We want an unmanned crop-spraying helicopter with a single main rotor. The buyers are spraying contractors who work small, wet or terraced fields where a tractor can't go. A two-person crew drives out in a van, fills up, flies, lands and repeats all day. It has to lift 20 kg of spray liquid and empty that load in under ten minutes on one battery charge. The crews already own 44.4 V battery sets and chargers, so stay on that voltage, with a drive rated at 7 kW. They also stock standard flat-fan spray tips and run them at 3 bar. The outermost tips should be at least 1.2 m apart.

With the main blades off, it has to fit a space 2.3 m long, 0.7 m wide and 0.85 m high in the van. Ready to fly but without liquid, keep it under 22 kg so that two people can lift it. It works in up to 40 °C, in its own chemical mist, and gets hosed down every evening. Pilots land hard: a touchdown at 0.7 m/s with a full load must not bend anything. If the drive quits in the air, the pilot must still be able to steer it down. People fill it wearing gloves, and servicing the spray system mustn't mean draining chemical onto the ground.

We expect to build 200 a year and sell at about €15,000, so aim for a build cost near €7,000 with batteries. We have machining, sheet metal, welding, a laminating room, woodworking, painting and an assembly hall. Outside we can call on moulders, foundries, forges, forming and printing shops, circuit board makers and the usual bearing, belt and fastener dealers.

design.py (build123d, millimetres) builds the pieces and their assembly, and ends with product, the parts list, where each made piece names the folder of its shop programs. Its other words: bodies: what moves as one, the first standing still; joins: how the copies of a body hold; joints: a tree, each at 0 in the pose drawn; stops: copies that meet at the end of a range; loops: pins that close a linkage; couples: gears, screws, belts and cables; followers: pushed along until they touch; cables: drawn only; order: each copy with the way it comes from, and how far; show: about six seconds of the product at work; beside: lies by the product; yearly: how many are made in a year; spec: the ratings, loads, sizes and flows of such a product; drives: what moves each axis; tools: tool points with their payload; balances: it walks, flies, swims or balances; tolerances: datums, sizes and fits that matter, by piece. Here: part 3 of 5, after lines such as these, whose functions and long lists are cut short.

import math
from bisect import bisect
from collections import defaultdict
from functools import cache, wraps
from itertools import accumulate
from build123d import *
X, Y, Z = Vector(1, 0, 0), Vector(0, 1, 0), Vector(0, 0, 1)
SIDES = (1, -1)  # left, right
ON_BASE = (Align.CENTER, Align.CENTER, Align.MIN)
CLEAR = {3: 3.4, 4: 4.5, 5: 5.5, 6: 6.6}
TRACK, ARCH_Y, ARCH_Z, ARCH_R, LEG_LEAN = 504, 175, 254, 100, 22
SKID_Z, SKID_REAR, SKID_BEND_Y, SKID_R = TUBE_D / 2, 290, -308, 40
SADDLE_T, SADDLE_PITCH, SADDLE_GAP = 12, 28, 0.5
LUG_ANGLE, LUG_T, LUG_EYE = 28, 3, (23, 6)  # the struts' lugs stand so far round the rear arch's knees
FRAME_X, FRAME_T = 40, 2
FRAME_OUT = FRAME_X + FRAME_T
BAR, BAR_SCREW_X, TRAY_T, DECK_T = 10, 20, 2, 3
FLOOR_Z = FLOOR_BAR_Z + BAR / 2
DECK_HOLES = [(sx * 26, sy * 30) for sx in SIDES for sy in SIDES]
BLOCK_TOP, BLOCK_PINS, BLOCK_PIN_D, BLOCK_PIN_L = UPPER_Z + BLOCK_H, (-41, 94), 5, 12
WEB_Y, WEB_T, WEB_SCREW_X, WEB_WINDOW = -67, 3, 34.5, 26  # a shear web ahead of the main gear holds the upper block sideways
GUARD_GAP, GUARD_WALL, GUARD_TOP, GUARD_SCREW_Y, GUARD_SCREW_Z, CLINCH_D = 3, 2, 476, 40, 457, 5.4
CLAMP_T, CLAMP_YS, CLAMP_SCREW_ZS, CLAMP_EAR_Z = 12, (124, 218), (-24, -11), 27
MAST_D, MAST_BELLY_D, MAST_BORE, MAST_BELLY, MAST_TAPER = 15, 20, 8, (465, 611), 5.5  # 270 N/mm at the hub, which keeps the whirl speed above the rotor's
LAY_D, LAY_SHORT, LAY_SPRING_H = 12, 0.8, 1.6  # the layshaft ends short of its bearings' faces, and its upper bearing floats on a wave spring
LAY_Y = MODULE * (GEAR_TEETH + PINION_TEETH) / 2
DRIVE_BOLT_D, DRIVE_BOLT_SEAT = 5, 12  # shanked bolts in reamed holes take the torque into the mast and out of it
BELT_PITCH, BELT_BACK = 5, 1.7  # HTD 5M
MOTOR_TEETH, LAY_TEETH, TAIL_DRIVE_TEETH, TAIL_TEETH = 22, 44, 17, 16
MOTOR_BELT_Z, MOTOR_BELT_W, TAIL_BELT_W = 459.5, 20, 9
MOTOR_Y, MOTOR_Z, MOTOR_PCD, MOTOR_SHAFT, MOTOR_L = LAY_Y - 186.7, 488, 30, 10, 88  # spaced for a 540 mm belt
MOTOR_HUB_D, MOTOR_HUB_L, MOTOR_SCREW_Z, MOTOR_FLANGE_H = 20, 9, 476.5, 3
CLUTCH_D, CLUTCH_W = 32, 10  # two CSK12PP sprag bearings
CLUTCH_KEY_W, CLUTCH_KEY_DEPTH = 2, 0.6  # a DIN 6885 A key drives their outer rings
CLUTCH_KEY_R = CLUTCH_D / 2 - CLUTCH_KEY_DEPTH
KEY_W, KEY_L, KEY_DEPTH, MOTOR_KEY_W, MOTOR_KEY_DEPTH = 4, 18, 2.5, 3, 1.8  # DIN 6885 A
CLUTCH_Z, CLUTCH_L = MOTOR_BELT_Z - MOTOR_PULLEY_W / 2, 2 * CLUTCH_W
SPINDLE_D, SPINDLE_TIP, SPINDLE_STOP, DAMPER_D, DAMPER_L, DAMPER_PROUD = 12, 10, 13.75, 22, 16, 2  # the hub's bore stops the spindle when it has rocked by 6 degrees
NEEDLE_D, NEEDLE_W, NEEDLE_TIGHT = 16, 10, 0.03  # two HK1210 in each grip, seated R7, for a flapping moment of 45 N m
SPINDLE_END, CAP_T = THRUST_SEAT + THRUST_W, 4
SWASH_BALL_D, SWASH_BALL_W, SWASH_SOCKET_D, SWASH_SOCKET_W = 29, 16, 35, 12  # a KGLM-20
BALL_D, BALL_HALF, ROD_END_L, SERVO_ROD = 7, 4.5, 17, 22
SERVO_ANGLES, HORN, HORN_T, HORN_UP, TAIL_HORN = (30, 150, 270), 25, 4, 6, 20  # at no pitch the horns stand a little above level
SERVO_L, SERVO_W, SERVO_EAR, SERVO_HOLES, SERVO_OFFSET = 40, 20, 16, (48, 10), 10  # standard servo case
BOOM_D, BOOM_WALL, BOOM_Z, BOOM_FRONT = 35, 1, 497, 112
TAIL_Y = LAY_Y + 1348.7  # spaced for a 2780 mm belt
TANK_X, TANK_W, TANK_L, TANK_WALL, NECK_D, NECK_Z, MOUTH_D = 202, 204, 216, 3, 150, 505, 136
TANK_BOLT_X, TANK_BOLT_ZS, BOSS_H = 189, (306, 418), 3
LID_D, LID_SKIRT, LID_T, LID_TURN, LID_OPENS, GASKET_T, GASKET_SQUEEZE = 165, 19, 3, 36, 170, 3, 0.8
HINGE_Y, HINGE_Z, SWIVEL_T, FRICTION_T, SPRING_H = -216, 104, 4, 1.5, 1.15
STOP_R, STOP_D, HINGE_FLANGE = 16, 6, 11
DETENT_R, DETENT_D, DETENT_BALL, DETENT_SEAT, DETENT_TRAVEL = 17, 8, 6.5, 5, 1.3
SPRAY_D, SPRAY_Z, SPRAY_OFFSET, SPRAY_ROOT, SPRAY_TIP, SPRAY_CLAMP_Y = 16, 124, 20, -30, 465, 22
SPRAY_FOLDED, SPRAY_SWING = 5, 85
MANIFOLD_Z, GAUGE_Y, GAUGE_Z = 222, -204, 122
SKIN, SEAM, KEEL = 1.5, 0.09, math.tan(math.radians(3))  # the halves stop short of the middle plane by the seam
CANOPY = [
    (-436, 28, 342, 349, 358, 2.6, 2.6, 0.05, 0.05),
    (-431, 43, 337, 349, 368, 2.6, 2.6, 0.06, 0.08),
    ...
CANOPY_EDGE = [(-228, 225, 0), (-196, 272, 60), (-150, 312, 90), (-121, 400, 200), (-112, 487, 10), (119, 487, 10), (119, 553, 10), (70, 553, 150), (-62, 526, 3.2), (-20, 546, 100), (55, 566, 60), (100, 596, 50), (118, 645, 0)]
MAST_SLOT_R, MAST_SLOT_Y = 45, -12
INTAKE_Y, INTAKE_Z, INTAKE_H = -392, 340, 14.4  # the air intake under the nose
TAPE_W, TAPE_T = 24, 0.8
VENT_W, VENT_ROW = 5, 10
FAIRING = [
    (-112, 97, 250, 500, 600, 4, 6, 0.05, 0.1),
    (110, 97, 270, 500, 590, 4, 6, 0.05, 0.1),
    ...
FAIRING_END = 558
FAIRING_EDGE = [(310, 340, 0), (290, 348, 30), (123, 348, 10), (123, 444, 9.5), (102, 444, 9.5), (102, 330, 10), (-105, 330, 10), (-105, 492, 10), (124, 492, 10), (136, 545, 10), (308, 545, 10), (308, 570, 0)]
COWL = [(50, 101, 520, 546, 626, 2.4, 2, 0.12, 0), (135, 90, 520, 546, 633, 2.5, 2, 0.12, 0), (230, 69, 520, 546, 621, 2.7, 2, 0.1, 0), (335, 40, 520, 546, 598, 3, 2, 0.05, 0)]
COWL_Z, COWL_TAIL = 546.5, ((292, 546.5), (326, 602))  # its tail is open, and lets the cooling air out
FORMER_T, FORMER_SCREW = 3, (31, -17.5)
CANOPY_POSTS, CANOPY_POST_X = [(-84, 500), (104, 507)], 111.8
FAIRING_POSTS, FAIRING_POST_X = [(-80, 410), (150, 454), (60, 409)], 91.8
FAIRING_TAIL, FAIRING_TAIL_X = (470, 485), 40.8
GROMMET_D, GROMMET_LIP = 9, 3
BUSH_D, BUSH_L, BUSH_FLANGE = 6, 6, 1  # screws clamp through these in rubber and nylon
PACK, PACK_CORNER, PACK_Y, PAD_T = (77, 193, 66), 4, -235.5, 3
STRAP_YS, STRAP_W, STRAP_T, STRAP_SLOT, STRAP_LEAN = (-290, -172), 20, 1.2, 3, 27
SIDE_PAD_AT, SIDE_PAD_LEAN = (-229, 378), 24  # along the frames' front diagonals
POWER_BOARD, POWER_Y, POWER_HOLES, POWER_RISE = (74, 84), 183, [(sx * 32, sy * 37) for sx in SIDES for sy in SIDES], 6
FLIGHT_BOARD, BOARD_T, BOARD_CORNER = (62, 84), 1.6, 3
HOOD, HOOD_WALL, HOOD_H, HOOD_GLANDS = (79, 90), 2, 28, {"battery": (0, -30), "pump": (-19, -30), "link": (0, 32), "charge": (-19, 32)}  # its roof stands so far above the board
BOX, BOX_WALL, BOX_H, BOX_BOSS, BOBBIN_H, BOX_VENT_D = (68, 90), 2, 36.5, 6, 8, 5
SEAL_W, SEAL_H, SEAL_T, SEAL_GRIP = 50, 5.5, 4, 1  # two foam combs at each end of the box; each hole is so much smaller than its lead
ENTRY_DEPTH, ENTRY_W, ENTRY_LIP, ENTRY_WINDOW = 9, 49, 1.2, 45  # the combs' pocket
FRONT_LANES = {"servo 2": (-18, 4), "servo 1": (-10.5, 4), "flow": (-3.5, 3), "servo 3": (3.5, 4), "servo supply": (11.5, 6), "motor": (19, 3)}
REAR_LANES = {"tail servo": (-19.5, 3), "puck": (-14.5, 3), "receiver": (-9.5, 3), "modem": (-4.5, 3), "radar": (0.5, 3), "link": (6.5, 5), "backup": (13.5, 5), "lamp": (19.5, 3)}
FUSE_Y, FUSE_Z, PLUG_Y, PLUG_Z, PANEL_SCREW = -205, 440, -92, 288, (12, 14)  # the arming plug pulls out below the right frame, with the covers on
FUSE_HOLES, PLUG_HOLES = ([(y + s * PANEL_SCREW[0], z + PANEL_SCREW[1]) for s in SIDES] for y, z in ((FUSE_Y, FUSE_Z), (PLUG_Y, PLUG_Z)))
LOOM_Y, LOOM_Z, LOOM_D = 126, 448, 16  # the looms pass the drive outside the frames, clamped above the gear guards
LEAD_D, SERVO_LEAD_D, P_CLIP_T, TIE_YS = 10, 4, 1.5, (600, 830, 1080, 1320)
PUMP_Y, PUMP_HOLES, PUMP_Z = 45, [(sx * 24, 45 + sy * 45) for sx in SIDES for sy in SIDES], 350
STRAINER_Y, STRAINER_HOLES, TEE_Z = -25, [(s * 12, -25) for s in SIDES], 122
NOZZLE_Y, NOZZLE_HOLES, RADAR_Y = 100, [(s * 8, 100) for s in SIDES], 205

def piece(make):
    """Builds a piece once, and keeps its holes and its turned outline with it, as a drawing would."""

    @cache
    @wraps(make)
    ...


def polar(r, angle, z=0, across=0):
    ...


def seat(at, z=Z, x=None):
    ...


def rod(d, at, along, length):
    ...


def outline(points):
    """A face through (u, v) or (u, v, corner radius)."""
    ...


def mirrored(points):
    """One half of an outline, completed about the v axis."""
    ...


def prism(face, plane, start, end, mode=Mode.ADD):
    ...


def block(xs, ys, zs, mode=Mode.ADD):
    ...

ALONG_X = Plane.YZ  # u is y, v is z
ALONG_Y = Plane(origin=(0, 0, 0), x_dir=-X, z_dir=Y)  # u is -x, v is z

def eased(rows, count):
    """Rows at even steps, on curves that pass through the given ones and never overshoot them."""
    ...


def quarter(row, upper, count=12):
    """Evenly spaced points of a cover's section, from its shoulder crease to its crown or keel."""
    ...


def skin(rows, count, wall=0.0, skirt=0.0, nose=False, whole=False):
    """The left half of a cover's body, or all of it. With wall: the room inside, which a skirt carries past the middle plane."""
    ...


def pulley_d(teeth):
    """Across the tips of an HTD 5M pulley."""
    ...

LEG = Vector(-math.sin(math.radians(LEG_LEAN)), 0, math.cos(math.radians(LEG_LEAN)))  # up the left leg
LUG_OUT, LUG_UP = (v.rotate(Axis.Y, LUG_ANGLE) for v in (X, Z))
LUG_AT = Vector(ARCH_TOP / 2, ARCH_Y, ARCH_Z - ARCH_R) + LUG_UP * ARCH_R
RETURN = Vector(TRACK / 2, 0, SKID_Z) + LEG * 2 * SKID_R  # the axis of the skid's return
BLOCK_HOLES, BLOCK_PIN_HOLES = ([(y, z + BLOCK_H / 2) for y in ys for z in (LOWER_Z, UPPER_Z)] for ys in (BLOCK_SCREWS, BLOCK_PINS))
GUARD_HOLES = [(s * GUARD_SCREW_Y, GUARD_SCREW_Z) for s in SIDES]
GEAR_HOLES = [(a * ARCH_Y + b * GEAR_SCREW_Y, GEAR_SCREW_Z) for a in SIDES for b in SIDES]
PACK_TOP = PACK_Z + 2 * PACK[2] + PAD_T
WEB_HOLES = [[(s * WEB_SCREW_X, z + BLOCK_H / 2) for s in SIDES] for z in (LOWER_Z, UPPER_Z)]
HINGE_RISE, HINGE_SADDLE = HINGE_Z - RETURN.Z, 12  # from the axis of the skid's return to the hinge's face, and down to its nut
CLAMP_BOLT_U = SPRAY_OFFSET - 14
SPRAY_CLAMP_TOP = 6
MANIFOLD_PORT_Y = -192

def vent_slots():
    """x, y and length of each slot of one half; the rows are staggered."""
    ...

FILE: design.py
def canopy_side():
    """What is kept of the formed half, seen from the side."""
    front, r = CANOPY[0][0] - 20, INTAKE_H / 2
    intake = [(front, INTAKE_Z + r), (INTAKE_Y, INTAKE_Z + r, r - 0.1), (INTAKE_Y, INTAKE_Z - r, r - 0.1), (front, INTAKE_Z - r)]
    return outline([*CANOPY_EDGE, (front, CANOPY_EDGE[-1][1]), *intake, (front, CANOPY_EDGE[0][1])])


def fairing_side():
    return outline([*FAIRING_EDGE, (FAIRING_END, FAIRING_EDGE[-1][1]), (FAIRING_END, FAIRING_EDGE[0][1])])


def canopy_slots():
    with BuildSketch(mode=Mode.PRIVATE) as slots:
        for x, y, length in vent_slots():
            with Locations((x, y)):
                SlotOverall(length, VENT_W, rotation=90)
        with Locations((0, MAST_SLOT_Y + 100)):
            SlotCenterToCenter(200, 2 * MAST_SLOT_R, rotation=90)
    return slots.sketch


@cache
def canopy_half():
    with BuildPart() as half:
        add(skin(CANOPY, 30))
        add(skin(CANOPY, 30, SKIN, skirt=2, nose=True), mode=Mode.SUBTRACT)
        prism(canopy_side(), ALONG_X, SEAM, 130, Mode.INTERSECT)
        prism(canopy_slots(), Plane.XY, 500, 650, Mode.SUBTRACT)
        add([rod(GROMMET_D, (100, y, z), X, 20) for y, z in CANOPY_POSTS], mode=Mode.SUBTRACT)
    return half.part


@piece
def make_left_canopy():
    return canopy_half()


@piece
def make_right_canopy():
    return mirror(canopy_half(), Plane.YZ)


@cache
def seam_tapes():
    """Glass tape, laid wet over the inside of the canopy's seam, whose resin fills the joint flush: the keel's, and the crown's."""
    layers = []
    for wall, xs in ((0, (0, SEAM)), (SKIN, (SEAM, TAPE_W / 2))):
        with BuildPart() as layer:
            add(skin(CANOPY, 30, wall, skirt=2 * bool(wall), nose=True))
            add(skin(CANOPY, 30, SKIN + TAPE_T, skirt=3, nose=True), mode=Mode.SUBTRACT)
            prism(canopy_side(), ALONG_X, *xs, Mode.INTERSECT)
            prism(canopy_slots(), Plane.XY, 500, 650, Mode.SUBTRACT)
        layers.append(layer.part)
    with BuildPart() as tape:
        add(layers)
        mirror(about=Plane.YZ)
    return tape.solids().sort_by(Axis.Z)


def make_seam_tape(crown):
    return seam_tapes()[crown]


@cache
def fairing_half():
    with BuildPart() as half:
        add(skin(FAIRING, 20))
        add(skin(FAIRING, 20, SKIN, skirt=2), mode=Mode.SUBTRACT)
        prism(fairing_side(), ALONG_X, SEAM, 110, Mode.INTERSECT)
        add([rod(GROMMET_D, (80, y, z), X, 25) for y, z in FAIRING_POSTS] + [rod(GROMMET_D, (30, *FAIRING_TAIL), X, 25)], mode=Mode.SUBTRACT)
    return half.part


@piece
def make_left_fairing():
    return fairing_half()


@piece
def make_right_fairing():
    return mirror(fairing_half(), Plane.YZ)


COWL_RAKE = math.degrees(math.atan2(*(b - a for a, b in zip(*COWL_TAIL))))


@piece
def make_cowl():
    (y, z), front = COWL_TAIL[0], COWL[0][0]
    with BuildPart() as cowl:
        add(skin(COWL, 12, whole=True))
        add(skin(COWL, 12, SKIN, whole=True), mode=Mode.SUBTRACT)
        prism(outline([(front + 1, z), (y, z), (y + 100 * math.tan(math.radians(COWL_RAKE)), z + 100), (front + 1, z + 100)]), ALONG_X, -120, 120, Mode.INTERSECT)
    return cowl.part


FORMER_YS = (CLAMP_YS[0] - CLAMP_T / 2, CLAMP_YS[1] + CLAMP_T / 2 + FORMER_T)  # their aft faces
LAMP_Z = 585


def former(y):
    """Cemented into the cowl, and screwed to a boom clamp."""
    row = min((r for r in eased(COWL, 286) if y - FORMER_T - 0.5 < r[0] < y + 0.5), key=lambda r: r[1] + r[4])
    inside = [(p.X, p.Z) for p in quarter((row[0], row[1] - SKIN - 0.1, row[2], row[3], row[4] - SKIN - 0.05, *row[5:]), True, 24)[1:]]
    foot, leg = BOOM_Z + FORMER_SCREW[1] - 6, FRAME_X - 1
    with BuildSketch() as plate:
        add(outline(mirrored([(20, foot), (leg, foot, 3), (leg, COWL_Z - 12, 10), (inside[0][0] - 8, COWL_Z + 2), *inside])))
        add(outline(mirrored([(23, foot - 1), (23, COWL_Z - 6, 10), (inside[0][0] - 26, COWL_Z + 14, 5), (24, LAMP_Z - 12, 8)])), mode=Mode.SUBTRACT)
        with Locations(*[(s * FORMER_SCREW[0], BOOM_Z + FORMER_SCREW[1]) for s in SIDES]):
            Circle(CLEAR[3] / 2, mode=Mode.SUBTRACT)
    with BuildPart() as bulkhead:
        extrude(plate.sketch, FORMER_T)
    return bulkhead.part


@piece
def make_front_former():
    return former(FORMER_YS[0])


@piece
def make_rear_former():
    return former(FORMER_YS[1])


# ---------------------------------------------------------------- electrics


def bare_board(size, spots):
    with BuildPart() as board:
        with BuildSketch():
            RectangleRounded(*size, BOARD_CORNER)
            with Locations(*spots):
                Circle(1.6, mode=Mode.SUBTRACT)
        extrude(amount=BOARD_T)
    return board.part


@piece
def make_power_board():
    return bare_board(POWER_BOARD, POWER_HOLES)


@piece
def make_flight_board():
    return bare_board(FLIGHT_BOARD, DECK_HOLES)


SEAL_Y = BOX[1] / 2 - BOX_WALL + ENTRY_LIP  # the combs' inner faces
ENTRY = (ENTRY_W + 2 * BOX_WALL, 2 * (SEAL_Y + SEAL_T + ENTRY_LIP))
BOX_LID_Z = BOX_H + GASKET_T - GASKET_SQUEEZE


def box_rim():
    with BuildSketch(mode=Mode.PRIVATE) as rim:
        RectangleRounded(*BOX, 5)
        RectangleRounded(*ENTRY, 2)
    return rim.sketch


@piece
def make_avionics_box():
    """The looms leave fore and aft through foam combs, which lie in its pockets; it breathes through a membrane under its floor."""
    floor = BOX_H - ENTRY_DEPTH
    with BuildPart() as box:
        with BuildSketch():
            RectangleRounded(*BOX, 5)
        extrude(amount=BOX_H)
        prism(box_rim(), Plane.XY, floor - BOX_WALL, BOX_H)
        with BuildSketch(Plane.XY.offset(BOX_WALL)):
            RectangleRounded(BOX[0] - 2 * BOX_WALL, BOX[1] - 2 * BOX_WALL, 3)
        extrude(amount=BOX_H, mode=Mode.SUBTRACT)
        with Locations(*DECK_HOLES):
            Cylinder(3.5, BOX_BOSS, align=ON_BASE)
            Cylinder(CLEAR[3] / 2, BOX_BOSS, align=ON_BASE, mode=Mode.SUBTRACT)
        Cylinder(BOX_VENT_D / 2, BOX_WALL, align=ON_BASE, mode=Mode.SUBTRACT)
        block((-ENTRY_WINDOW / 2, ENTRY_WINDOW / 2), (-BOX[1], BOX[1]), (floor + 0.8, BOX_H), Mode.SUBTRACT)
        for s in SIDES:
            block((-ENTRY_W / 2, ENTRY_W / 2), sorted((s * SEAL_Y, s * (SEAL_Y + SEAL_T))), (floor, BOX_H), Mode.SUBTRACT)
    return box.part


@piece
def make_avionics_lid():
    """Its pillars hold the board down on the box's bosses, and set the gasket's squeeze."""
    reach = BOX_LID_Z - BOX_BOSS - BOARD_T
    with BuildPart() as lid:
        extrude(box_rim(), BOX_WALL)
        with Locations(*[(x, y, -reach) for x, y in DECK_HOLES]):
            Cylinder(3.5, reach, align=ON_BASE)
            Cylinder(CLEAR[3] / 2, reach + BOX_WALL, align=ON_BASE, mode=Mode.SUBTRACT)
    return lid.part


@piece
def make_box_gasket():
    """Closed-cell foam, stuck under the lid; it presses on the rim and on the combs."""
    with BuildSketch() as ring:
        add(box_rim())
        RectangleRounded(BOX[0] - 8, BOX[1] - 8, 1, mode=Mode.SUBTRACT)
    with BuildPart() as gasket:
        extrude(ring.sketch, GASKET_T)
    return gasket.part


def comb(lanes):
    """Closed-cell foam, drawn free. One lies under the leads and one over them; each lead has a notch of its own, on v = 0."""
    with BuildSketch() as shape:
        Rectangle(SEAL_W, SEAL_H, align=(Align.CENTER, Align.MIN))
        for x, d in lanes.values():
            with Locations((x, 0)):
                Circle((d - SEAL_GRIP) / 2, mode=Mode.SUBTRACT)
    with BuildPart() as seal:
        extrude(shape.sketch, SEAL_T)
    return seal.part


@piece
def make_front_comb():
    return comb(FRONT_LANES)


@piece
def make_rear_comb():
    return comb(REAR_LANES)


HOOD_SKIRT = POWER_RISE + BOARD_T - GASKET_T + GASKET_SQUEEZE  # from the board's top to the rim, which presses on its gasket


@piece
def make_power_hood():
    """Seals the power board against spray and washing. Its pillars stand on the board, at z = 0."""
    with BuildPart() as hood:
        with BuildSketch(Plane.XY.offset(-HOOD_SKIRT)):
            RectangleRounded(*HOOD, 4)
        extrude(amount=HOOD_SKIRT + HOOD_H)
        with BuildSketch(Plane.XY.offset(-HOOD_SKIRT)):
            RectangleRounded(HOOD[0] - 2 * HOOD_WALL, HOOD[1] - 2 * HOOD_WALL, 2)
        extrude(amount=HOOD_SKIRT + HOOD_H - HOOD_WALL, mode=Mode.SUBTRACT)
        with Locations(*POWER_HOLES):
            Cylinder(3.5, HOOD_H, align=ON_BASE)
            Cylinder(CLEAR[3] / 2, HOOD_H, align=ON_BASE, mode=Mode.SUBTRACT)
        add([rod(12.3, (x, y, HOOD_H), -Z, HOOD_WALL) for x, y in HOOD_GLANDS.values()], mode=Mode.SUBTRACT)  # for M12 glands
    return hood.part


@piece
def make_hood_gasket():
    with BuildPart() as gasket:
        with BuildSketch():
            RectangleRounded(*HOOD, 4)
            RectangleRounded(HOOD[0] - 9, HOOD[1] - 9, 1, mode=Mode.SUBTRACT)
        extrude(amount=GASKET_T)
    return gasket.part


@piece
def make_battery_pad():
    with BuildPart() as pad:
        with BuildSketch():
            RectangleRounded(20, 170, 3)
        extrude(amount=PAD_T)
    return pad.part


@piece
def make_stop_pad():
    with BuildPart() as pad:
        with BuildSketch():
            RectangleRounded(50, BAR, 2)
        extrude(amount=PAD_T)
    return pad.part


@piece
def make_side_pad():
    """Keeps the packs off the frames' edges, and gives as they swell"""
    with BuildPart() as pad:
        with BuildSketch():
            RectangleRounded(120, 14, 2)
        extrude(amount=FRAME_X - PACK[0] / 2)
    return pad.part


# ---------------------------------------------------------------- standard parts and bought units

KEY = {3: 2.5, 4: 3, 5: 4, 6: 5, 8: 6, 10: 8}


def spun(*points):
    """A body of revolution about z through (diameter, z)."""
    revolve(Face(Wire.make_polygon([(d / 2, 0, z) for d, z in points])), Axis.Z)


def hexagon(across, low, high, mode=Mode.ADD):
    prism(outline([tuple(polar(across / math.sqrt(3), 60 * k))[:2] for k in range(6)]), Plane.XY, low, high, mode)


@cache
def make_cap_screw(d, length):
    head = {3: 5.5, 4: 7, 5: 8.5, 6: 10, 8: 13}[d]
    with BuildPart() as screw:
        spun((0, -length), (d, -length), (d, 0), (head, 0), (head, d), (0, d))
        hexagon(KEY[d], 0.45 * d, d, Mode.SUBTRACT)
    return screw.part


@cache
def make_button_screw(d, length):
    head, high, key = {3: (5.7, 1.65, 2), 4: (7.6, 2.2, 2.5), 5: (9.5, 2.75, 3), 6: (10.5, 3.3, 4), 10: (17.5, 5.5, 6)}[d]
    with BuildPart() as screw:
        spun((0, -length), (d, -length), (d, 0), (head, 0), (head, 0.15 * high), (0.9 * head, 0.4 * high), (1.2 * key, high), (0, high))
        hexagon(key, 0.4 * high, high, Mode.SUBTRACT)
    return screw.part


@cache
def make_sunk_screw(d, length):
    with BuildPart() as screw:
        spun((0, -length), (d, -length), (d, -0.62 * d), (2.24 * d, 0), (0, 0))
        hexagon(2, -1.2, 0, Mode.SUBTRACT)
    return screw.part


@cache
def make_set_screw(d, length):
    with BuildPart() as screw:
        spun((0, -length), (0.77 * d, -length), (d, 0.12 * d - length), (d, 0), (0, 0))
        hexagon(d / 2, -1.6, 0, Mode.SUBTRACT)
    return screw.part


@cache
def make_lock_nut(d):
    across, body, high = {3: (5.5, 2.4, 4), 4: (7, 3.2, 5), 5: (8, 4.7, 6.2), 6: (10, 5.2, 7), 8: (13, 6.8, 9.2)}[d]
    with BuildPart() as nut:
        hexagon(across, 0, body)
        Cylinder(0.45 * across, high, align=ON_BASE)
        Cylinder(d / 2, high, align=ON_BASE, mode=Mode.SUBTRACT)
    return nut.part


@cache
def make_jam_nut():
    """M3."""
    with BuildPart() as nut:
        hexagon(5.5, 0, 2.4)
        Cylinder(1.5, 2.4, align=ON_BASE, mode=Mode.SUBTRACT)
    return nut.part


@cache
def make_ring(bore, outside, high):
    with BuildPart() as ring:
        spun((bore, 0), (outside, 0), (outside, high), (bore, high))
    return ring.part


@cache
def make_pin(d, length):
    with BuildPart() as pin:
        spun((0, 0), (0.8 * d, 0), (d, 0.1 * d), (d, length - 0.1 * d), (0.8 * d, length), (0, length))
    return pin.part


@cache
def make_pull_dowel():
    """Its M3 thread, for the puller, opens at z = 0."""
    with BuildPart() as pin:
        add(make_pin(BLOCK_PIN_D, BLOCK_PIN_L))
        Cylinder(1.5, BLOCK_PIN_L / 2, align=ON_BASE, mode=Mode.SUBTRACT)
    return pin.part


@cache
def make_clinch_nut():
    """M4; its shoulder lies on z = 0."""
    with BuildPart() as nut:
        spun((4, -0.9), (CLINCH_D, -0.9), (CLINCH_D, 0), (7.9, 0), (7.9, 2), (4, 2))
    return nut.part


@cache
def make_threaded_rod(d, length):
    with BuildPart() as stud:
        spun((0, 0), (d, 0), (d, -length), (0, -length))
    return stud.part


BEARINGS = {6002: (15, 32, 9), 6904: (20, 37, 9), 6901: (12, 24, 6), 6800: (10, 19, 5), "F688": (8, 16, 5), 688: (8, 16, 5), 6808: (40, 52, 7)}

@cache
def make_bearing(number, outer):
    bore, outside, wide = BEARINGS[number]
    mid, rib = bore + 0.32 * (outside - bore), min(0.18 * (outside - bore), 2)
    race = [(mid, 0), (mid, 2), (mid + rib, 2), (mid + rib, wide - 2), (mid, wide - 2), (mid, wide)]
    play = 0.06 if number == 6808 else 0.5
    with BuildPart() as ring:
        if outer:
            rim = [(outside, 1.1), (18, 1.1), (18, 0)] if number == "F688" else [(outside, 0)]
            spun(*rim, *((d + play, z + (0 < z < wide) * math.copysign(play / 2, z - wide / 2)) for d, z in race), (outside, wide))
        else:
            spun((bore, 0), *race, (bore, wide))
    return ring.part


@cache
def make_sprag_bearing(outer):
    """CSK12PP: both rings have a keyway."""
    with BuildPart() as ring:
        add(make_ring(19, CLUTCH_D, CLUTCH_W) if outer else make_ring(LAY_D, 18.5, CLUTCH_W))
        reach, wide = ((CLUTCH_KEY_R, CLUTCH_D), CLUTCH_KEY_W) if outer else ((0, LAY_D / 2 + 1.8), KEY_W)
        block(reach, (-wide / 2 - 0.01, wide / 2 + 0.01), (0, CLUTCH_W), Mode.SUBTRACT)
    return ring.part


@cache
def make_key(width):
    with BuildPart() as key:
        with BuildSketch():
            SlotOverall(KEY_L, width)
        extrude(amount=width)
    return key.part


@cache
def make_needle_bearing(cup):
    """HK1210: a drawn cup with its lips, and the cage of needles."""
    with BuildPart() as ring:
        if cup:
            spun((12.6, 0), (NEEDLE_D, 0), (NEEDLE_D, NEEDLE_W), (12.6, NEEDLE_W), (12.6, NEEDLE_W - 0.8), (15.04, NEEDLE_W - 0.8), (15.04, 0.8), (12.6, 0.8))
        else:
            spun((SPINDLE_D, 0.9), (15, 0.9), (15, NEEDLE_W - 0.9), (SPINDLE_D, NEEDLE_W - 0.9))
    return ring.part


@cache
def make_disc_spring():
    """DIN 2093 B 25, 1.6 high when free; drawn as fitted."""
    with BuildPart() as spring:
        spun((12.2, SPRING_H - 0.9), (25, 0), (25, 0.9), (12.2, SPRING_H))
    return spring.part


@cache
def make_wave_spring():
    """Three waves, 3.6 high when free; drawn as fitted."""
    strip, sections = 0.25, []
    for angle in range(0, 360, 10):
        z = (LAY_SPRING_H - strip) * (1 + math.cos(math.radians(3 * angle))) / 2
        sections.append(Wire.make_polygon([polar(r, angle, z + t) for r, t in ((9.9, 0), (11.8, 0), (11.8, strip), (9.9, strip))]))
    return Solid.make_loft(sections)


DETENT_Z = FRICTION_T - math.sqrt(DETENT_BALL**2 - DETENT_SEAT**2) / 2 - 0.02  # the seated ball's centre, just below the hinge's face


@cache
def make_detent(ball):
    """A press-in ball plunger; its collar lies on z = 0."""
    with BuildPart() as part:
        if ball:
            with Locations(Z * DETENT_Z):
                Sphere(DETENT_BALL / 2)
        else:
            spun((0, -8), (DETENT_D, -8), (DETENT_D, 0), (8.5, 0), (8.5, 1), (5.8, 1), (DETENT_BALL + 0.1, 0.2), (DETENT_BALL + 0.1, -5.2), (0, -5.2))
    return part.part


@cache
def make_thrust_bearing(bore, outside, wide, outboard):
    """The inboard race has the larger bore, and is drawn with the ball cage."""
    race, loose, tight = 0.28 * wide, bore * 1.1 if bore >= 10 else bore + 0.2, outside - 0.2
    with BuildPart() as ring:
        if outboard:
            spun((bore, wide - race), (tight, wide - race), (tight, wide), (bore, wide))
        else:
            spun((loose, 0), (outside, 0), (outside, race), (tight - 0.6, race), (tight - 0.6, wide - race - 0.03), (loose, wide - race - 0.03))
    return ring.part


@cache
def make_swash_ball(outer):
    """KGLM-20: 20 E10 x 35 x 16; it slides on the mast, and tilts by 18 degrees."""
    with BuildPart() as ring:
        if outer:
            Cylinder(SWASH_SOCKET_D / 2, SWASH_SOCKET_W)
            Sphere(SWASH_BALL_D / 2 + 0.03, mode=Mode.SUBTRACT)
        else:
            Sphere(SWASH_BALL_D / 2)
            Cylinder(SWASH_SOCKET_D / 2, SWASH_BALL_W, mode=Mode.INTERSECT)
            Cylinder(MAST_BELLY_D / 2 + 0.02, SWASH_BALL_W, mode=Mode.SUBTRACT)
    return ring.part


@cache
def make_link_ball():
    with BuildPart() as ball:
        Sphere(BALL_D / 2)
        Cylinder(2.1, 2 * BALL_HALF)
        Cylinder(1.52, 2 * BALL_HALF, mode=Mode.SUBTRACT)
    return ball.part


@cache
def make_link_race():
    with BuildPart() as race:
        Cylinder(4.5, 3)
        Sphere(BALL_D / 2 + 0.03, mode=Mode.SUBTRACT)
    return race.part


@cache
def make_rod_end():
    with BuildPart() as end:
        Cylinder(5.2, 3.4)
        block((0, 8), (-2.4, 2.4), (-1.7, 1.7))
        add(rod(5.4, X * 7.5, X, ROD_END_L - 7.5))
        add(rod(3, X * ROD_END_L, -X, 8.5), mode=Mode.SUBTRACT)
        Sphere(BALL_D / 2 + 0.03, mode=Mode.SUBTRACT)
    return end.part


MOTOR_BOLTS = [polar(MOTOR_PCD / 2, 45 + 90 * k) for k in range(4)]


@cache
def make_motor_stator():
    with BuildPart() as stator:
        spun((14.6, 0), (52, 0), (60, 8), (50, 8), (50, MOTOR_L - 10), (MOTOR_SHAFT + 0.06, MOTOR_L - 10), (MOTOR_SHAFT + 0.06, 2.05), (14.6, 2.05))
        add([rod(4, p, Z, 7) for p in MOTOR_BOLTS], mode=Mode.SUBTRACT)
    return stator.part


@cache
def make_motor_rotor():
    """Its shaft has a keyway on -x, and a flat on +x."""
    tip, top = CLUTCH_Z - MOTOR_FLANGE_H - MOTOR_Z, MOTOR_L
    with BuildPart() as rotor:
        spun((0, tip), (MOTOR_SHAFT, tip), (MOTOR_SHAFT, 0.3), (14, 0.3), (14, 2), (MOTOR_SHAFT, 2), (MOTOR_SHAFT, top - 9.95), (16, top - 9.95), (16, top - 8), (52, top - 8), (52, 9), (63, 9), (63, top - 6), (55, top), (0, top))
        add([rod(11, polar(18, 60 * k, top - 9), Z, 10) for k in range(6)], mode=Mode.SUBTRACT)
        block((MOTOR_SHAFT / 2 - 0.6, 6), (-5, 5), (MOTOR_SCREW_Z - MOTOR_Z - 2.5, MOTOR_SCREW_Z - MOTOR_Z + 2.5), Mode.SUBTRACT)
        add(seat((MOTOR_KEY_DEPTH - MOTOR_SHAFT / 2, 0, MOTOR_BELT_Z - MOTOR_Z), -X, Z) * make_key(MOTOR_KEY_W), mode=Mode.SUBTRACT)
    return rotor.part


@cache
def make_motor_belt():
    near, far = pulley_d(MOTOR_TEETH) / 2 + 0.01, pulley_d(LAY_TEETH) / 2 + 0.01
    lean = math.degrees(math.asin((far - near) / (LAY_Y - MOTOR_Y)))

    def loop(back):
        a, b = ([Y * y + polar(r + back, angle) for angle in angles] for y, r, angles in ((MOTOR_Y, near, (180 + lean, 270, -lean)), (LAY_Y, far, (-lean, 90, 180 + lean))))
        return Wire([Edge.make_three_point_arc(*a), Edge.make_line(a[2], b[0]), Edge.make_three_point_arc(*b), Edge.make_line(b[2], a[0])])

    with BuildPart() as belt:
        prism(Face(loop(BELT_BACK), [loop(0)]), Plane.XY, -MOTOR_BELT_W / 2, MOTOR_BELT_W / 2)
    return belt.part


@cache
def make_tail_belt():
    """Twists by a quarter turn inside the boom: its left run goes over the tail pulley."""
    (near, far), span = (pulley_d(teeth) / 2 + 0.01 + BELT_BACK / 2 for teeth in (TAIL_DRIVE_TEETH, TAIL_TEETH)), TAIL_Y - LAY_Y

    def section(s, f):
        at = Vector(s * near * (1 - f), span * f, s * far * f)
        return Wire.make_rect(BELT_BACK, TAIL_BELT_W, Plane(origin=at, x_dir=X.rotate(Axis.Y, -90 * f), z_dir=Y))

    with BuildPart() as belt:
        for s in SIDES:
            add(Solid.make_loft([section(s, k / 6) for k in range(7)]))
        revolve(Face(section(1, 0)), Axis((0, 0, 0), -Z), 180)
        revolve(Face(section(1, 1)), Axis((0, span, 0), -X), 180)
    return belt.part


SERVO_EARS = [Vector(a * SERVO_HOLES[0] / 2 - SERVO_OFFSET, b * SERVO_HOLES[1] / 2, 2.5) for a in SIDES for b in SIDES]


@cache
def make_servo_case():
    """The output is on z, the ears lie on z = 0."""
    with BuildPart() as case:
        with Locations((-SERVO_OFFSET, 0, -27)):
            Box(SERVO_L, SERVO_W, 38, align=ON_BASE)
        fillet(case.edges().filter_by(Axis.Z), 1.5)
        block((-SERVO_L, -14), (-SERVO_W, SERVO_W), (8, 11), Mode.SUBTRACT)  # it steps down beyond the gear cover
        with Locations((-SERVO_OFFSET, 0, 0)):
            Box(55, SERVO_W - 2, 2.5, align=ON_BASE)
        add([rod(CLEAR[3], p, -Z, 2.5) for p in SERVO_EARS] + [rod(6.06, Z * 4, Z, 7), rod(9.1, Z * 4, Z, 2.1)], mode=Mode.SUBTRACT)
    return case.part


@cache
def make_servo_output(slotted):
    """The splined shaft with its horn, which points to -x."""
    with BuildPart() as output:
        spun((0, 4.05), (9, 4.05), (9, 6.05), (6, 6.05), (6, 11.3), (11, 11.3), (11, SERVO_EAR), (5.5, SERVO_EAR), (5.5, SERVO_EAR + 1.5), (0, SERVO_EAR + 1.5))
        tip, half = (TAIL_HORN + 5.6, 3.8) if slotted else (HORN + 3.4, 3.2)
        prism(outline([(0, 5), (-tip, half, 3), (-tip, -half, 3), (0, -5)]), Plane.XY, SERVO_EAR - HORN_T, SERVO_EAR)
        with BuildSketch(Plane.XY.offset(SERVO_EAR)), Locations((-TAIL_HORN - 0.8 if slotted else -HORN, 0)):
            SlotCenterToCenter(2.2, 4.1) if slotted else Circle(1.5)
        extrude(amount=-HORN_T, mode=Mode.SUBTRACT)
    return output.part


@cache
def make_horn_pin():
    with BuildPart() as pin:
        spun((0, -5), (3, -5), (3, 0), (4, 0), (4, 6), (6, 6), (6, 8.5), (0, 8.5))
        hexagon(2, 7, 8.5, Mode.SUBTRACT)
    return pin.part


@cache
def make_case(width, length, high, corner):
    """A battery pack, or a small sealed unit."""
    with BuildPart() as case:
        Box(width, length, high, align=ON_BASE)
        fillet(case.edges().filter_by(Axis.Y), corner)
    return case.part


@cache
def make_strap():
    """Under the floor, up outside both frames, and drawn tight over the upper pack's shoulders."""
    high, lean = PACK_TOP - FLOOR_Z, math.radians(STRAP_LEAN)
    shoulder = PACK[0] / 2 - PACK_CORNER * (1 - math.tan(math.pi / 4 - lean / 2))
    inside = outline(mirrored([(FRAME_OUT, 0), (FRAME_OUT, high - (FRAME_OUT - shoulder) / math.tan(lean)), (shoulder, high, PACK_CORNER)]))
    with BuildPart() as strap:
        prism(offset(inside, STRAP_T, mode=Mode.PRIVATE), ALONG_Y, -STRAP_W / 2, STRAP_W / 2)
        prism(inside, ALONG_Y, -STRAP_W / 2, STRAP_W / 2, Mode.SUBTRACT)
    return strap.part


@cache
def make_controller():
    with BuildPart() as controller:
        Box(44, 88, 30, align=ON_BASE)
        with Locations((0, 0, 22)), GridLocations(6, 0, 7, 1):
            Box(3, 88, 8, align=ON_BASE, mode=Mode.SUBTRACT)
        with Locations(*[(0, y) for y in (-30, 30)]):
            Box(60, 10, 3, align=ON_BASE)
        add([rod(CLEAR[3], p, Z, 3) for p in DECK_HOLES], mode=Mode.SUBTRACT)
    return controller.part


PANEL_HOLES = [Vector(s * PANEL_SCREW[0], PANEL_SCREW[1], 0) for s in SIDES]


@cache
def make_panel_unit(socket):
    """The arming socket, which opens downward, or the fuse holder; it lies on z = 0, and v is up."""
    with BuildPart() as body:
        block((-17, 17), (0, 22), (0, 16))
        fillet(body.edges().filter_by(Axis.Y), 2)
        add([rod(3, p, Z, 7) for p in PANEL_HOLES], mode=Mode.SUBTRACT)
        if socket:
            add([rod(8, (s * 7, 0, 8), Y, 10) for s in SIDES], mode=Mode.SUBTRACT)
        else:
            block((-11, 11), (3, 19), (16, 24))
    return body.part


@cache
def make_arming_plug():
    with BuildPart() as plug:
        block((-16, 16), (-24, 0), (1, 15))
        fillet(plug.edges().filter_by(Axis.Y), 4)
        add([rod(8, (s * 7, 0, 8), Y, 9) for s in SIDES])
    return plug.part


@cache
def make_bobbin():
    with BuildPart() as bobbin:
        spun((0, -4), (3, -4), (3, 0), (10, 0), (9, BOBBIN_H / 2), (10, BOBBIN_H), (3, BOBBIN_H), (3, BOBBIN_H - 4), (0, BOBBIN_H - 4))
    return bobbin.part


@cache
def make_puck():
    with BuildPart() as puck:
        spun((0, 2.5), (36, 2.5), (36, 0), (66, 0), (68, 2), (68, 13), (62, 16), (0, 16))
    return puck.part


@cache
def make_grommet():
    with BuildPart() as grommet:
        spun((BUSH_D, -GROMMET_LIP), (10, -GROMMET_LIP), (11, 0), (GROMMET_D, 0), (GROMMET_D, SKIN), (12, SKIN), (11, BUSH_L - GROMMET_LIP), (BUSH_D, BUSH_L - GROMMET_LIP))
    return grommet.part


@cache
def make_loom_grommet():
    bore, lip = LOOM_D - 3, LOOM_D + 3
    with BuildPart() as grommet:
        spun((bore, -1.5), (lip, -1.5), (lip, 0), (LOOM_D, 0), (LOOM_D, FRAME_T), (lip, FRAME_T), (lip, FRAME_T + 1.5), (bore, FRAME_T + 1.5))
    return grommet.part


def p_clip_lead(d):
    """Where a P-clip holds its lead, from the foot of its screw."""
    return Vector(d / 2 + 7, 0, d / 2 + 3)


@cache
def make_p_clip(d):
    """Its tab lies on z = 0, round its screw; the lead runs along y, on +x."""
    lead = p_clip_lead(d)
    with BuildPart() as clip:
        block((-5, lead.X), (-5, 5), (0, P_CLIP_T))
        add(rod(d + 5, lead - Y * 5, Y, 10))
        add([rod(d, lead - Y * 5, Y, 10), rod(CLEAR[4], (0, 0, 0), Z, P_CLIP_T)], mode=Mode.SUBTRACT)
    return clip.part


@cache
def make_vent_patch():
    with BuildPart() as patch:
        Cylinder(BOX_VENT_D / 2 + 3.5, 0.3, align=ON_BASE)
    return patch.part


@cache
def make_gland():
    """M12 x 1.5."""
    with BuildPart() as gland:
        spun((6.5, -8), (12, -8), (12, 5.5), (16.7, 5.5), (16.7, 16), (12, 22), (6.5, 22))
        hexagon(15, 0, 3.5)
        add(rod(6.5, Z * -8, Z, 30), mode=Mode.SUBTRACT)
    return gland.part


@cache
def make_gland_nut():
    with BuildPart() as nut:
        hexagon(15, 0, 4)
        Cylinder(6, 4, align=ON_BASE, mode=Mode.SUBTRACT)
    return nut.part


@cache
def make_panel_screw(screw):
    """A knurled screw, whose neck is captive in its ferrule; a point leads it into the post. The ferrule's flange lies on z = 0."""
    with BuildPart() as part:
        if screw:
            top = BUSH_FLANGE + 6
            spun((0, -BUSH_L - 7.5), (1, -BUSH_L - 7.5), (4, -BUSH_L - 5), (4, -BUSH_L), (3, -BUSH_L), (3, BUSH_FLANGE), (12, BUSH_FLANGE), (12, top - 1), (10, top), (0, top))
            add([rod(1.6, polar(6.3, 30 * k, BUSH_FLANGE), Z, 6) for k in range(12)], mode=Mode.SUBTRACT)
        else:
            spun((4.2, -BUSH_L), (BUSH_D, -BUSH_L), (BUSH_D, 0), (10, 0), (10, BUSH_FLANGE), (3.1, BUSH_FLANGE), (3.1, 0), (4.2, 0))
    return part.part


@cache
def make_cable_tie():
    """Round the tail boom, whose axis is z, and the leads on its -x side."""

    def loop(gap):
        with BuildSketch(mode=Mode.PRIVATE) as shape:
            Circle(BOOM_D / 2 + gap)
            add(outline([tuple(polar(BOOM_D / 2 + gap, 184 + s * 48))[:2] for s in SIDES] + [(*tuple(polar((BOOM_D / 2 + gap) / math.cos(math.radians(48)), 184))[:2], 8 + gap)]))
        return shape.sketch

    with BuildPart() as tie:
        extrude(loop(0.8) - loop(0), 1.8, both=True)
        block((-2.5, 2.5), (-BOOM_D / 2 - 4, -BOOM_D / 2 - 0.4), (-2.8, 2.8))
    return tie.part


@cache
def make_hose_clip():
    """As pinched on 12 mm hose."""
    with BuildPart() as clip:
        Cylinder(6.6, 5)
        block((6, 8.6), (-2, 2), (-2.5, 2.5))
        Cylinder(6, 5, mode=Mode.SUBTRACT)
    return clip.part


def barb(at, along):
    """A tail for 8 mm hose, 16 long."""
    add(rod(8, at, along, 16))
    add(seat(Vector(at) + along * 10, along) * Solid.make_cone(4.6, 4, 6))


def passage(*legs):
    add([rod(5, at, along, length) for at, along, length in legs], mode=Mode.SUBTRACT)


PUMP_FRONT, PUMP_PORT_X = -30, 17


@cache
def make_pump():
    """In the helicopter's frame. The flow meter screws into its outlet, on the left."""
    foot = FLOOR_Z + TRAY_T
    with BuildPart() as pump:
        add(rod(52, (0, PUMP_FRONT + 50, PUMP_Z), Y, 95))
        prism(outline(mirrored([(34, PUMP_Z - 32, 14), (34, PUMP_Z + 32, 14)])), ALONG_Y, PUMP_FRONT, PUMP_FRONT + 50)
        block((-29, 29), (-6, 96), (foot + 4, foot + 14))
        add([rod(10, (x, y, foot), Z, 4) for x, y in PUMP_HOLES])
        add([rod(3, (x, y, foot), Z, 8) for x, y in PUMP_HOLES] + [rod(10, (PUMP_PORT_X, PUMP_FRONT, PUMP_Z), Y, 9)], mode=Mode.SUBTRACT)
        barb((-PUMP_PORT_X, PUMP_FRONT, PUMP_Z), -Y)
        passage(((-PUMP_PORT_X, PUMP_FRONT - 16, PUMP_Z), Y, 36), ((PUMP_PORT_X, PUMP_FRONT, PUMP_Z), Y, 20), ((-PUMP_PORT_X, PUMP_FRONT + 16, PUMP_Z), X, 2 * PUMP_PORT_X))
    return pump.part


@cache
def make_flow_meter():
    with BuildPart() as meter:
        spun((0, -7), (10, -7), (10, 0), (24, 0), (24, 22), (0, 22))
        barb(Z * 22, Z)
        passage((Z * -7, Z, 45))
    return meter.part


@cache
def make_hose_barb():
    with BuildPart() as fitting:
        hexagon(14, 0, 5)
        add(rod(10, Z * -7, Z, 7))
        barb(Z * 5, Z)
        passage((Z * -7, Z, 28))
    return fitting.part


STRAINER_H, STRAINER_PORT = 48, 30


@cache
def make_strainer():
    """Hangs from z = 0; the suction tee's pipe is pushed into its bowl."""
    with BuildPart() as strainer:
        spun((0, 0), (34, 0), (34, -14), (28, -14), (28, 6 - STRAINER_H), (18, -STRAINER_H), (12, -STRAINER_H), (12, 12 - STRAINER_H), (0, 12 - STRAINER_H))
        barb((0, -13, -STRAINER_PORT), -Y)
        passage(((0, 2, -STRAINER_PORT), -Y, 31), (Z * -STRAINER_H, Z, STRAINER_H - STRAINER_PORT + 2))
        add([rod(3, (x, 0, 0), -Z, 8) for x, _ in STRAINER_HOLES], mode=Mode.SUBTRACT)
    return strainer.part


@cache
def make_suction_tee():
    high = FLOOR_Z - STRAINER_H + 12 - TEE_Z
    with BuildPart() as tee:
        add([rod(12, (0, 0, 0), Z, high), rod(16, (0, 0, 0), Z, 18), rod(16, X * -14, X, 28)])
        for s in SIDES:
            barb(X * 14 * s, X * s)
        passage((X * -30, X, 60), ((0, 0, 0), Z, high))
    return tee.part


OUTLET_DROP, COUPLING_X = 20, 22


@cache
def make_tank_outlet():
    """Spin-welded under the tank; its socket points to -x, and shuts when the hose's plug is pulled."""
    with BuildPart() as outlet:
        spun((0, TANK_WALL), (14, TANK_WALL), (14, 0), (28, 0), (28, -4), (15, -6), (15, -OUTLET_DROP - 8), (0, -OUTLET_DROP - 8))
        add([rod(13, (0, 0, -OUTLET_DROP), -X, 9), rod(17, (-COUPLING_X, 0, -OUTLET_DROP), X, 14)])
        block((1 - COUPLING_X, 8 - COUPLING_X), (-4, 4), (-OUTLET_DROP - 10.5, -OUTLET_DROP))  # the thumb latch
        add(rod(10, (-COUPLING_X, 0, -OUTLET_DROP), X, 12), mode=Mode.SUBTRACT)
        passage((Z * TANK_WALL, -Z, OUTLET_DROP + 5), ((2, 0, -OUTLET_DROP), -X, 24))
    return outlet.part


@cache
def make_hose_plug():
    with BuildPart() as plug:
        spun((0, -12), (10, -12), (10, 0), (15, 0), (15, 3), (0, 3))
        barb(Z * 3, Z)
        passage((Z * -12, Z, 31))
    return plug.part


@cache
def make_tank_boss():
    """A closed, spin-welded boss with an M5 insert."""
    with BuildPart() as boss:
        spun((0, -10), (10, -10), (10, 0), (18, 0), (18, BOSS_H), (5, BOSS_H), (5, -7.5), (0, -7.5))
    return boss.part


@cache
def make_vent():
    with BuildPart() as vent:
        spun((2, -4), (7.6, -4), (8.4, -3.2), (8.4, 0), (12, 0), (15, 3), (15, 8), (10, 11), (2, 11))
    return vent.part


NOZZLE_DROP, NOZZLE_REACH = 38, 13


def nozzle_stem(top):
    """The anti-drip body, with its diaphragm cap aft and a bayonet spigot below."""
    spun((0, top), (18, top), (18, -12), (22, -14), (22, -30), (18, -32), (18, -NOZZLE_DROP), (15, -NOZZLE_DROP), (15, -NOZZLE_DROP - 8), (0, -NOZZLE_DROP - 8))
    add(rod(17, (0, 0, -21), Y, 20))


@cache
def make_boom_nozzle():
    """Its spigot, on -y, is bonded into the boom."""
    with BuildPart() as nozzle:
        nozzle_stem(0)
        add([rod(19, Y * -NOZZLE_REACH, Y, 2 * NOZZLE_REACH), rod(SPRAY_D - 2.1, Y * -NOZZLE_REACH, -Y, 14)])
        passage((Y * 2, -Y, NOZZLE_REACH + 16), (Z * 2, -Z, NOZZLE_DROP + 10))
    return nozzle.part


@cache
def make_belly_nozzle():
    with BuildPart() as nozzle:
        nozzle_stem(0)
        block((-12, 12), (-9, 9), (-10, 0))
        barb((0, -10, -22), -Y)
        passage(((0, 2, -22), -Y, 28), (Z * -20, -Z, NOZZLE_DROP - 12))
        add([rod(3, (x, 0, 0), -Z, 8) for x, _ in NOZZLE_HOLES], mode=Mode.SUBTRACT)
    return nozzle.part


@cache
def make_nozzle_cap():
    with BuildPart() as cap:
        spun((15, 0), (26, 0), (26, -8), (22, -10), (20, -17), (9, -17), (8, -21), (1, -21), (1, -17), (5, -8), (15, -8))
        block((-17, -12), (-1.5, 1.5), (-9, 0))
        block((12, 17), (-1.5, 1.5), (-9, 0))
    return cap.part


GAUGE_DROP, GAUGE_REACH = MANIFOLD_Z - 11 - GAUGE_Z, 24


@cache
def make_gauge_cock():
    with BuildPart() as cock:
        spun((0, 7), (10, 7), (10, 0), (22, 0), (22, -12), (16, -14), (16, -30), (25, -33), (25, -64), (19, -68), (19, -GAUGE_DROP - 8), (0, -GAUGE_DROP - 8))
        add([rod(20, (0, 0, -48), Y, 21), rod(17, Z * -GAUGE_DROP, -Y, GAUGE_REACH)])
        add(rod(10, (0, -GAUGE_REACH, -GAUGE_DROP), Y, 9), mode=Mode.SUBTRACT)
        passage((Z * 7, -Z, GAUGE_DROP + 9), ((0, 2, -GAUGE_DROP), -Y, GAUGE_REACH))
    return cock.part


@cache
def make_gauge():
    with BuildPart() as gauge:
        spun((0, -7), (10, -7), (10, 0), (14, 0), (14, 6), (38, 7), (40, 9), (40, 24), (43, 24), (43, 29), (37, 29), (37, 27), (0, 27))
        add([Rot(Z=27 * k - 45) * Solid.make_box(4, 0.8, 0.4, Plane((13, -0.4, 26.6))) for k in range(11)], mode=Mode.SUBTRACT)
        add(Rot(Z=225) * Solid.make_box(17, 1.2, 0.8, Plane((-4, -0.6, 27))))
    return gauge.part


# ---------------------------------------------------------------- where each copy goes, and in what order

PLACES, BODIES, JOINS = defaultdict(list), defaultdict(list, frame=[]), []
JOINTS, LOOPS, DRIVES, FOLLOWERS, BESIDE = [], [], [], [], []


def place(name, where, body="frame"):
    PLACES[name].append(where)
    BODIES[body].append(copy := f"{name}-{len(PLACES[name])}")
    return copy


def put(copies, way=Z, travel=40):
    return {"put": [copies] if isinstance(copies, str) else list(copies), "from": tuple(Vector(way).normalized()), "travel": travel}


def group(name, steps, way=Z, travel=60):
    """Built aside, then put on as one."""
    return [{"group": name, "steps": steps}, put("@" + name, way, travel)]


def join(how, a, *others):
    JOINS.extend([a, b, how] for b in others)


def screws(name, points, out, body="frame"):
    """Screws whose heads bear at points, and look toward out."""
    return put([place(name, seat(p, out), body) for p in points], out, int(name.rpartition("x")[2]) + 6)


def nuts(name, points, out, body="frame"):
    return put([place(name, seat(p, out), body) for p in points], out, 15)


def bearing(number, where, housing, outer_body, inner_body, way, travel=35, how="press"):
    """A ball bearing, pressed or bonded into its housing; with none, its outer ring slides."""
    outer, inner = place(f"Bearing {number} outer", where, outer_body), place(f"Bearing {number} inner", where, inner_body)
    if housing:
        join(how, outer, housing)
    return put([outer, inner], way, travel)


def joint(name, kind, on, moves, at, axis, **more):
    JOINTS.append({"name": name, "type": kind, "on": on, "moves": moves, "at": tuple(Vector(at)), "axis": tuple(Vector(axis).normalized()), **more})


def ball_loop(a, b, at):
    LOOPS.append({"between": [a, b], "type": "ball", "at": tuple(at)})


def sided(side, p):
    """A point or direction of the left side, on either side."""
    return Vector(side * p.X, p.Y, p.Z)


def undercarriage():
    arches = [place("Arch", Pos(Y=s * ARCH_Y)) for s in (-1, 1)]
    skids = [place(f"{hand} skid", Pos(s * TRACK / 2, 0, SKID_Z) * Rot(Y=-s * LEG_LEAN)) for s, hand in zip(SIDES, ("Left", "Right"))]
    lugs = [place("Strut lug", seat(sided(s, LUG_AT), s * sided(s, LUG_OUT), Y) * Pos(Z=-LUG_T / 2)) for s in SIDES]
    for skid in skids:
        join("weld", skid, *arches)  # TIG, in a jig, before the tubes are aged
    join("weld", arches[1], *lugs)
    steps = [put(skids[0]), put(arches, LEG, 120), put(skids[1], Vector(LEG.X, 0, -LEG.Z), 120), put(lugs, Y, 30)]

    at = Vector(0, -ARCH_Y, ARCH_Z)
    manifold, cap = place("Manifold", Pos(at)), place("Gear cap", seat(at - X * SADDLE_T / 2, X, -Y))
    join("clamp", manifold, arches[0])
    join("clamp", cap, arches[0])
    ports = [((0, SADDLE_PITCH / 2 + 6 - ARCH_Y), Y), ((15, MANIFOLD_PORT_Y), X), ((-15, MANIFOLD_PORT_Y), -X), ((-15, 2 - ARCH_Y), -X)]
    fittings = [put(manifold), *(put(place("Hose barb", seat((*p, MANIFOLD_Z), way)), way, 20) for p, way in ports)]
    fittings += [put(place("Gauge cock", Pos(0, GAUGE_Y, MANIFOLD_Z - 11)), -Z, 20), put(place("Gauge", seat((0, GAUGE_Y - GAUGE_REACH, GAUGE_Z), -Y, X)), -Y, 20)]
    steps += [*group("manifold", fittings, -Z), put(cap), screws("Cap screw M4x16", [at + Vector(0, s * SADDLE_PITCH / 2, 7) for s in SIDES], Z)]
    for side, skid in zip(SIDES, skids):
        steps += spray_boom(side, skid)

    steps = group("undercarriage", steps, -Z)
    feet = [Vector(a * (FRAME_OUT + SADDLE_T / 2), b * ARCH_Y, ARCH_Z) for a in SIDES for b in (-1, 1)]
    caps = [place("Gear cap", seat(p - X * SADDLE_T / 2, X, Y)) for p in feet]
    for k, cap in enumerate(caps):
        join("clamp", arches[k % 2], cap, f"Gear clamp-{k + 1}")
    return [*steps, put(caps, -Z, 25), screws("Cap screw M4x16", [p + Vector(0, s * SADDLE_PITCH / 2, -7) for p in feet for s in SIDES], -Z)]


def spray_frame(side):
    """The folded boom's frame: its origin is the pivot's foot."""
    return Pos(side * RETURN.X, HINGE_Y, 0) * Rot(Z=-side * SPRAY_FOLDED)


def spray_boom(side, skid):
    hand = "left" if side > 0 else "right"
    body, frame, axis = f"{hand} boom", spray_frame(side), Vector(side * RETURN.X, HINGE_Y, RETURN.Z)
    low, top = HINGE_Z + FRICTION_T, HINGE_Z + FRICTION_T + SWIVEL_T
    base, pin = place("Hinge base", Pos(axis)), place("Stop pin", Pos(axis.X, HINGE_Y - STOP_R, HINGE_Z - HINGE_FLANGE))
    washer = place("Friction washer", Pos(axis.X, HINGE_Y, HINGE_Z))
    swivel = place("Swivel", frame * (Pos(Z=low) if side > 0 else Pos(Z=top) * Rot(Y=180)), body)
    at = Pos(axis.X, HINGE_Y + DETENT_R, HINGE_Z)
    plunger, ball = place("Detent", at), place("Detent ball", at, f"{hand} detent")
    join("press", base, pin, plunger)
    line = frame * Pos(side * SPRAY_OFFSET, 0, SPRAY_Z)
    tube, inlet = (place(name, line * seat(Y * SPRAY_ROOT, Y), body) for name in ("Spray boom", "Boom inlet"))
    nozzle = place("Boom nozzle", line * Pos(Y=SPRAY_TIP + NOZZLE_REACH), body)
    cap = place("Nozzle cap", line * Pos(0, SPRAY_TIP + NOZZLE_REACH, -NOZZLE_DROP), body)
    clamps = [place("Spray clamp", line * seat(Y * s * SPRAY_CLAMP_Y, -side * Y, side * X), body) for s in SIDES]
    join("glue", tube, inlet, nozzle)  # epoxy, which also seals
    join("clamp", tube, *clamps)
    join("press", nozzle, cap)  # a bayonet with its sealing ring
    aft = Y.rotate(Axis.Z, -side * SPRAY_FOLDED)
    boom = [put(tube), put(clamps[0], -aft, 70), put(clamps[1], -aft, 30), put(inlet, -aft, 30), put(nozzle, aft, 30), put(cap, -Z, 20)]
    heads = [(line * Pos(side * (CLAMP_BOLT_U - SPRAY_OFFSET), s * SPRAY_CLAMP_Y, SPRAY_CLAMP_TOP)).position for s in SIDES]
    joint(f"{hand} boom fold", "hinge", "frame", body, axis, -side * Z, range=[0, SPRAY_SWING], holds_by=[washer, swivel])
    joint(f"{hand} detent", "slide", "frame", f"{hand} detent", at.position, Z, range=[-DETENT_TRAVEL, 0])
    FOLLOWERS.append({"joint": f"{hand} detent", "between": [ball, swivel], "toward": 1})
    return [
        put(base, Z, 25), put(pin, Z, 15), put([plunger, ball], Z, 15), put(washer, Z, 15), put(swivel, Z, 15),
        put(place("Disc spring", Pos(axis.X, HINGE_Y, top)), Z, 15), put(place("Cap washer", Pos(axis.X, HINGE_Y, top + SPRING_H)), Z, 15),
        screws("Button screw M6x55", [(axis.X, HINGE_Y, top + SPRING_H + CAP_T)], Z),
        put(place("Hinge saddle", Pos(axis) * Rot(Y=180)), -Z, 25), nuts("Lock nut M6", [axis - Z * HINGE_SADDLE], -Z),
        *group(body, boom, Z, 30), screws("Cap screw M3x25", heads, Z, body),
    ]


def side_frame(side):
    out, inside = side * X, side * FRAME_X
    frame = place("Side frame", seat((FRAME_X if side > 0 else -FRAME_OUT, 0, 0), X, Y))
    clamps = [f"Gear clamp-{k + 1 + (side < 0) * 2}" for k in range(2)]
    posts = [place(name, seat((side * FRAME_OUT, y, z), out)) for name, spots in (("Canopy post", CANOPY_POSTS), ("Fairing post", FAIRING_POSTS)) for y, z in spots]
    heads = [(inside, y, z) for y, z in GEAR_HOLES + CANOPY_POSTS + FAIRING_POSTS]
    name, spot, spots = ("Fuse holder", (FUSE_Y, FUSE_Z), FUSE_HOLES) if side > 0 else ("Arming socket", (PLUG_Y, PLUG_Z), PLUG_HOLES)
    panel, grommet = place(name, seat((side * FRAME_OUT, *spot), out, side * Y)), place("Loom grommet", seat((inside, LOOM_Y, LOOM_Z), out))
    pad = place("Side pad", seat((inside, *SIDE_PAD_AT), -out, Z.rotate(Axis.X, SIDE_PAD_LEAN)))
    inserts = [place("Clinch nut", seat((inside, y, z), -out)) for y, z in GUARD_HOLES]
    join("glue", frame, pad)  # self-adhesive
    join("press", frame, *inserts)
    steps = [put(frame), put([*inserts, pad], -out, 10), put([*clamps, *posts, panel, grommet], out, 20), screws("Button screw M4x12", heads, -out), screws("Button screw M3x8", [(inside, y, z) for y, z in spots], -out)]
    guard = [put(place("Gear guard", Rot(Z=90 - 90 * side)), out, 20), *clip_screws(side, GUARD_HOLES, Z, LEAD_D if side > 0 else SERVO_LEAD_D, GUARD_WALL, "M4x8")]
    return group(f"side frame {side}", steps + guard, out, 80)


def frame_screws(side, spots):
    return screws("Button screw M4x10", [(side * FRAME_OUT, y, z) for y, z in spots], side * X)


def clip_screws(side, spots, toward=-Z, d=LEAD_D, under=0, size="M4x12"):
    """Screws of a frame that also hold a clamp for a lead or a loom."""
    x = FRAME_OUT + under
    clips = [place("Lead clamp" if d == LEAD_D else "Servo lead clamp", seat((side * x, y, z), side * X, toward)) for y, z in spots]
    return [put(clips, side * X, 15), screws(f"Button screw {size}", [(side * (x + P_CLIP_T), y, z) for y, z in spots], side * X)]


def dowels(side, upper):
    """Pressed through a frame into a bearing block: they line up the bearings, and take the rotor's torque. A screw in their thread pulls them."""
    pins = [place("Pull dowel", seat((side * FRAME_OUT, y, z), -side * X)) for y, z in BLOCK_PIN_HOLES[upper::2]]
    join("press", "Upper bearing block-1" if upper else "Bearing block-1", *pins)
    return put(pins, side * X, 15)


def web_screws(upper):
    return screws("Button screw M4x12", [(x, WEB_Y - WEB_T, z) for x, z in WEB_HOLES[upper]], -Y)


def drive_bolts(heights):
    """Through the mast, along y."""
    return [screws("Drive bolt M5x32", [(0, -DRIVE_BOLT_SEAT, z) for z in heights], -Y, "rotor"), nuts("Lock nut M5", [(0, DRIVE_BOLT_SEAT, z) for z in heights], Y, "rotor")]
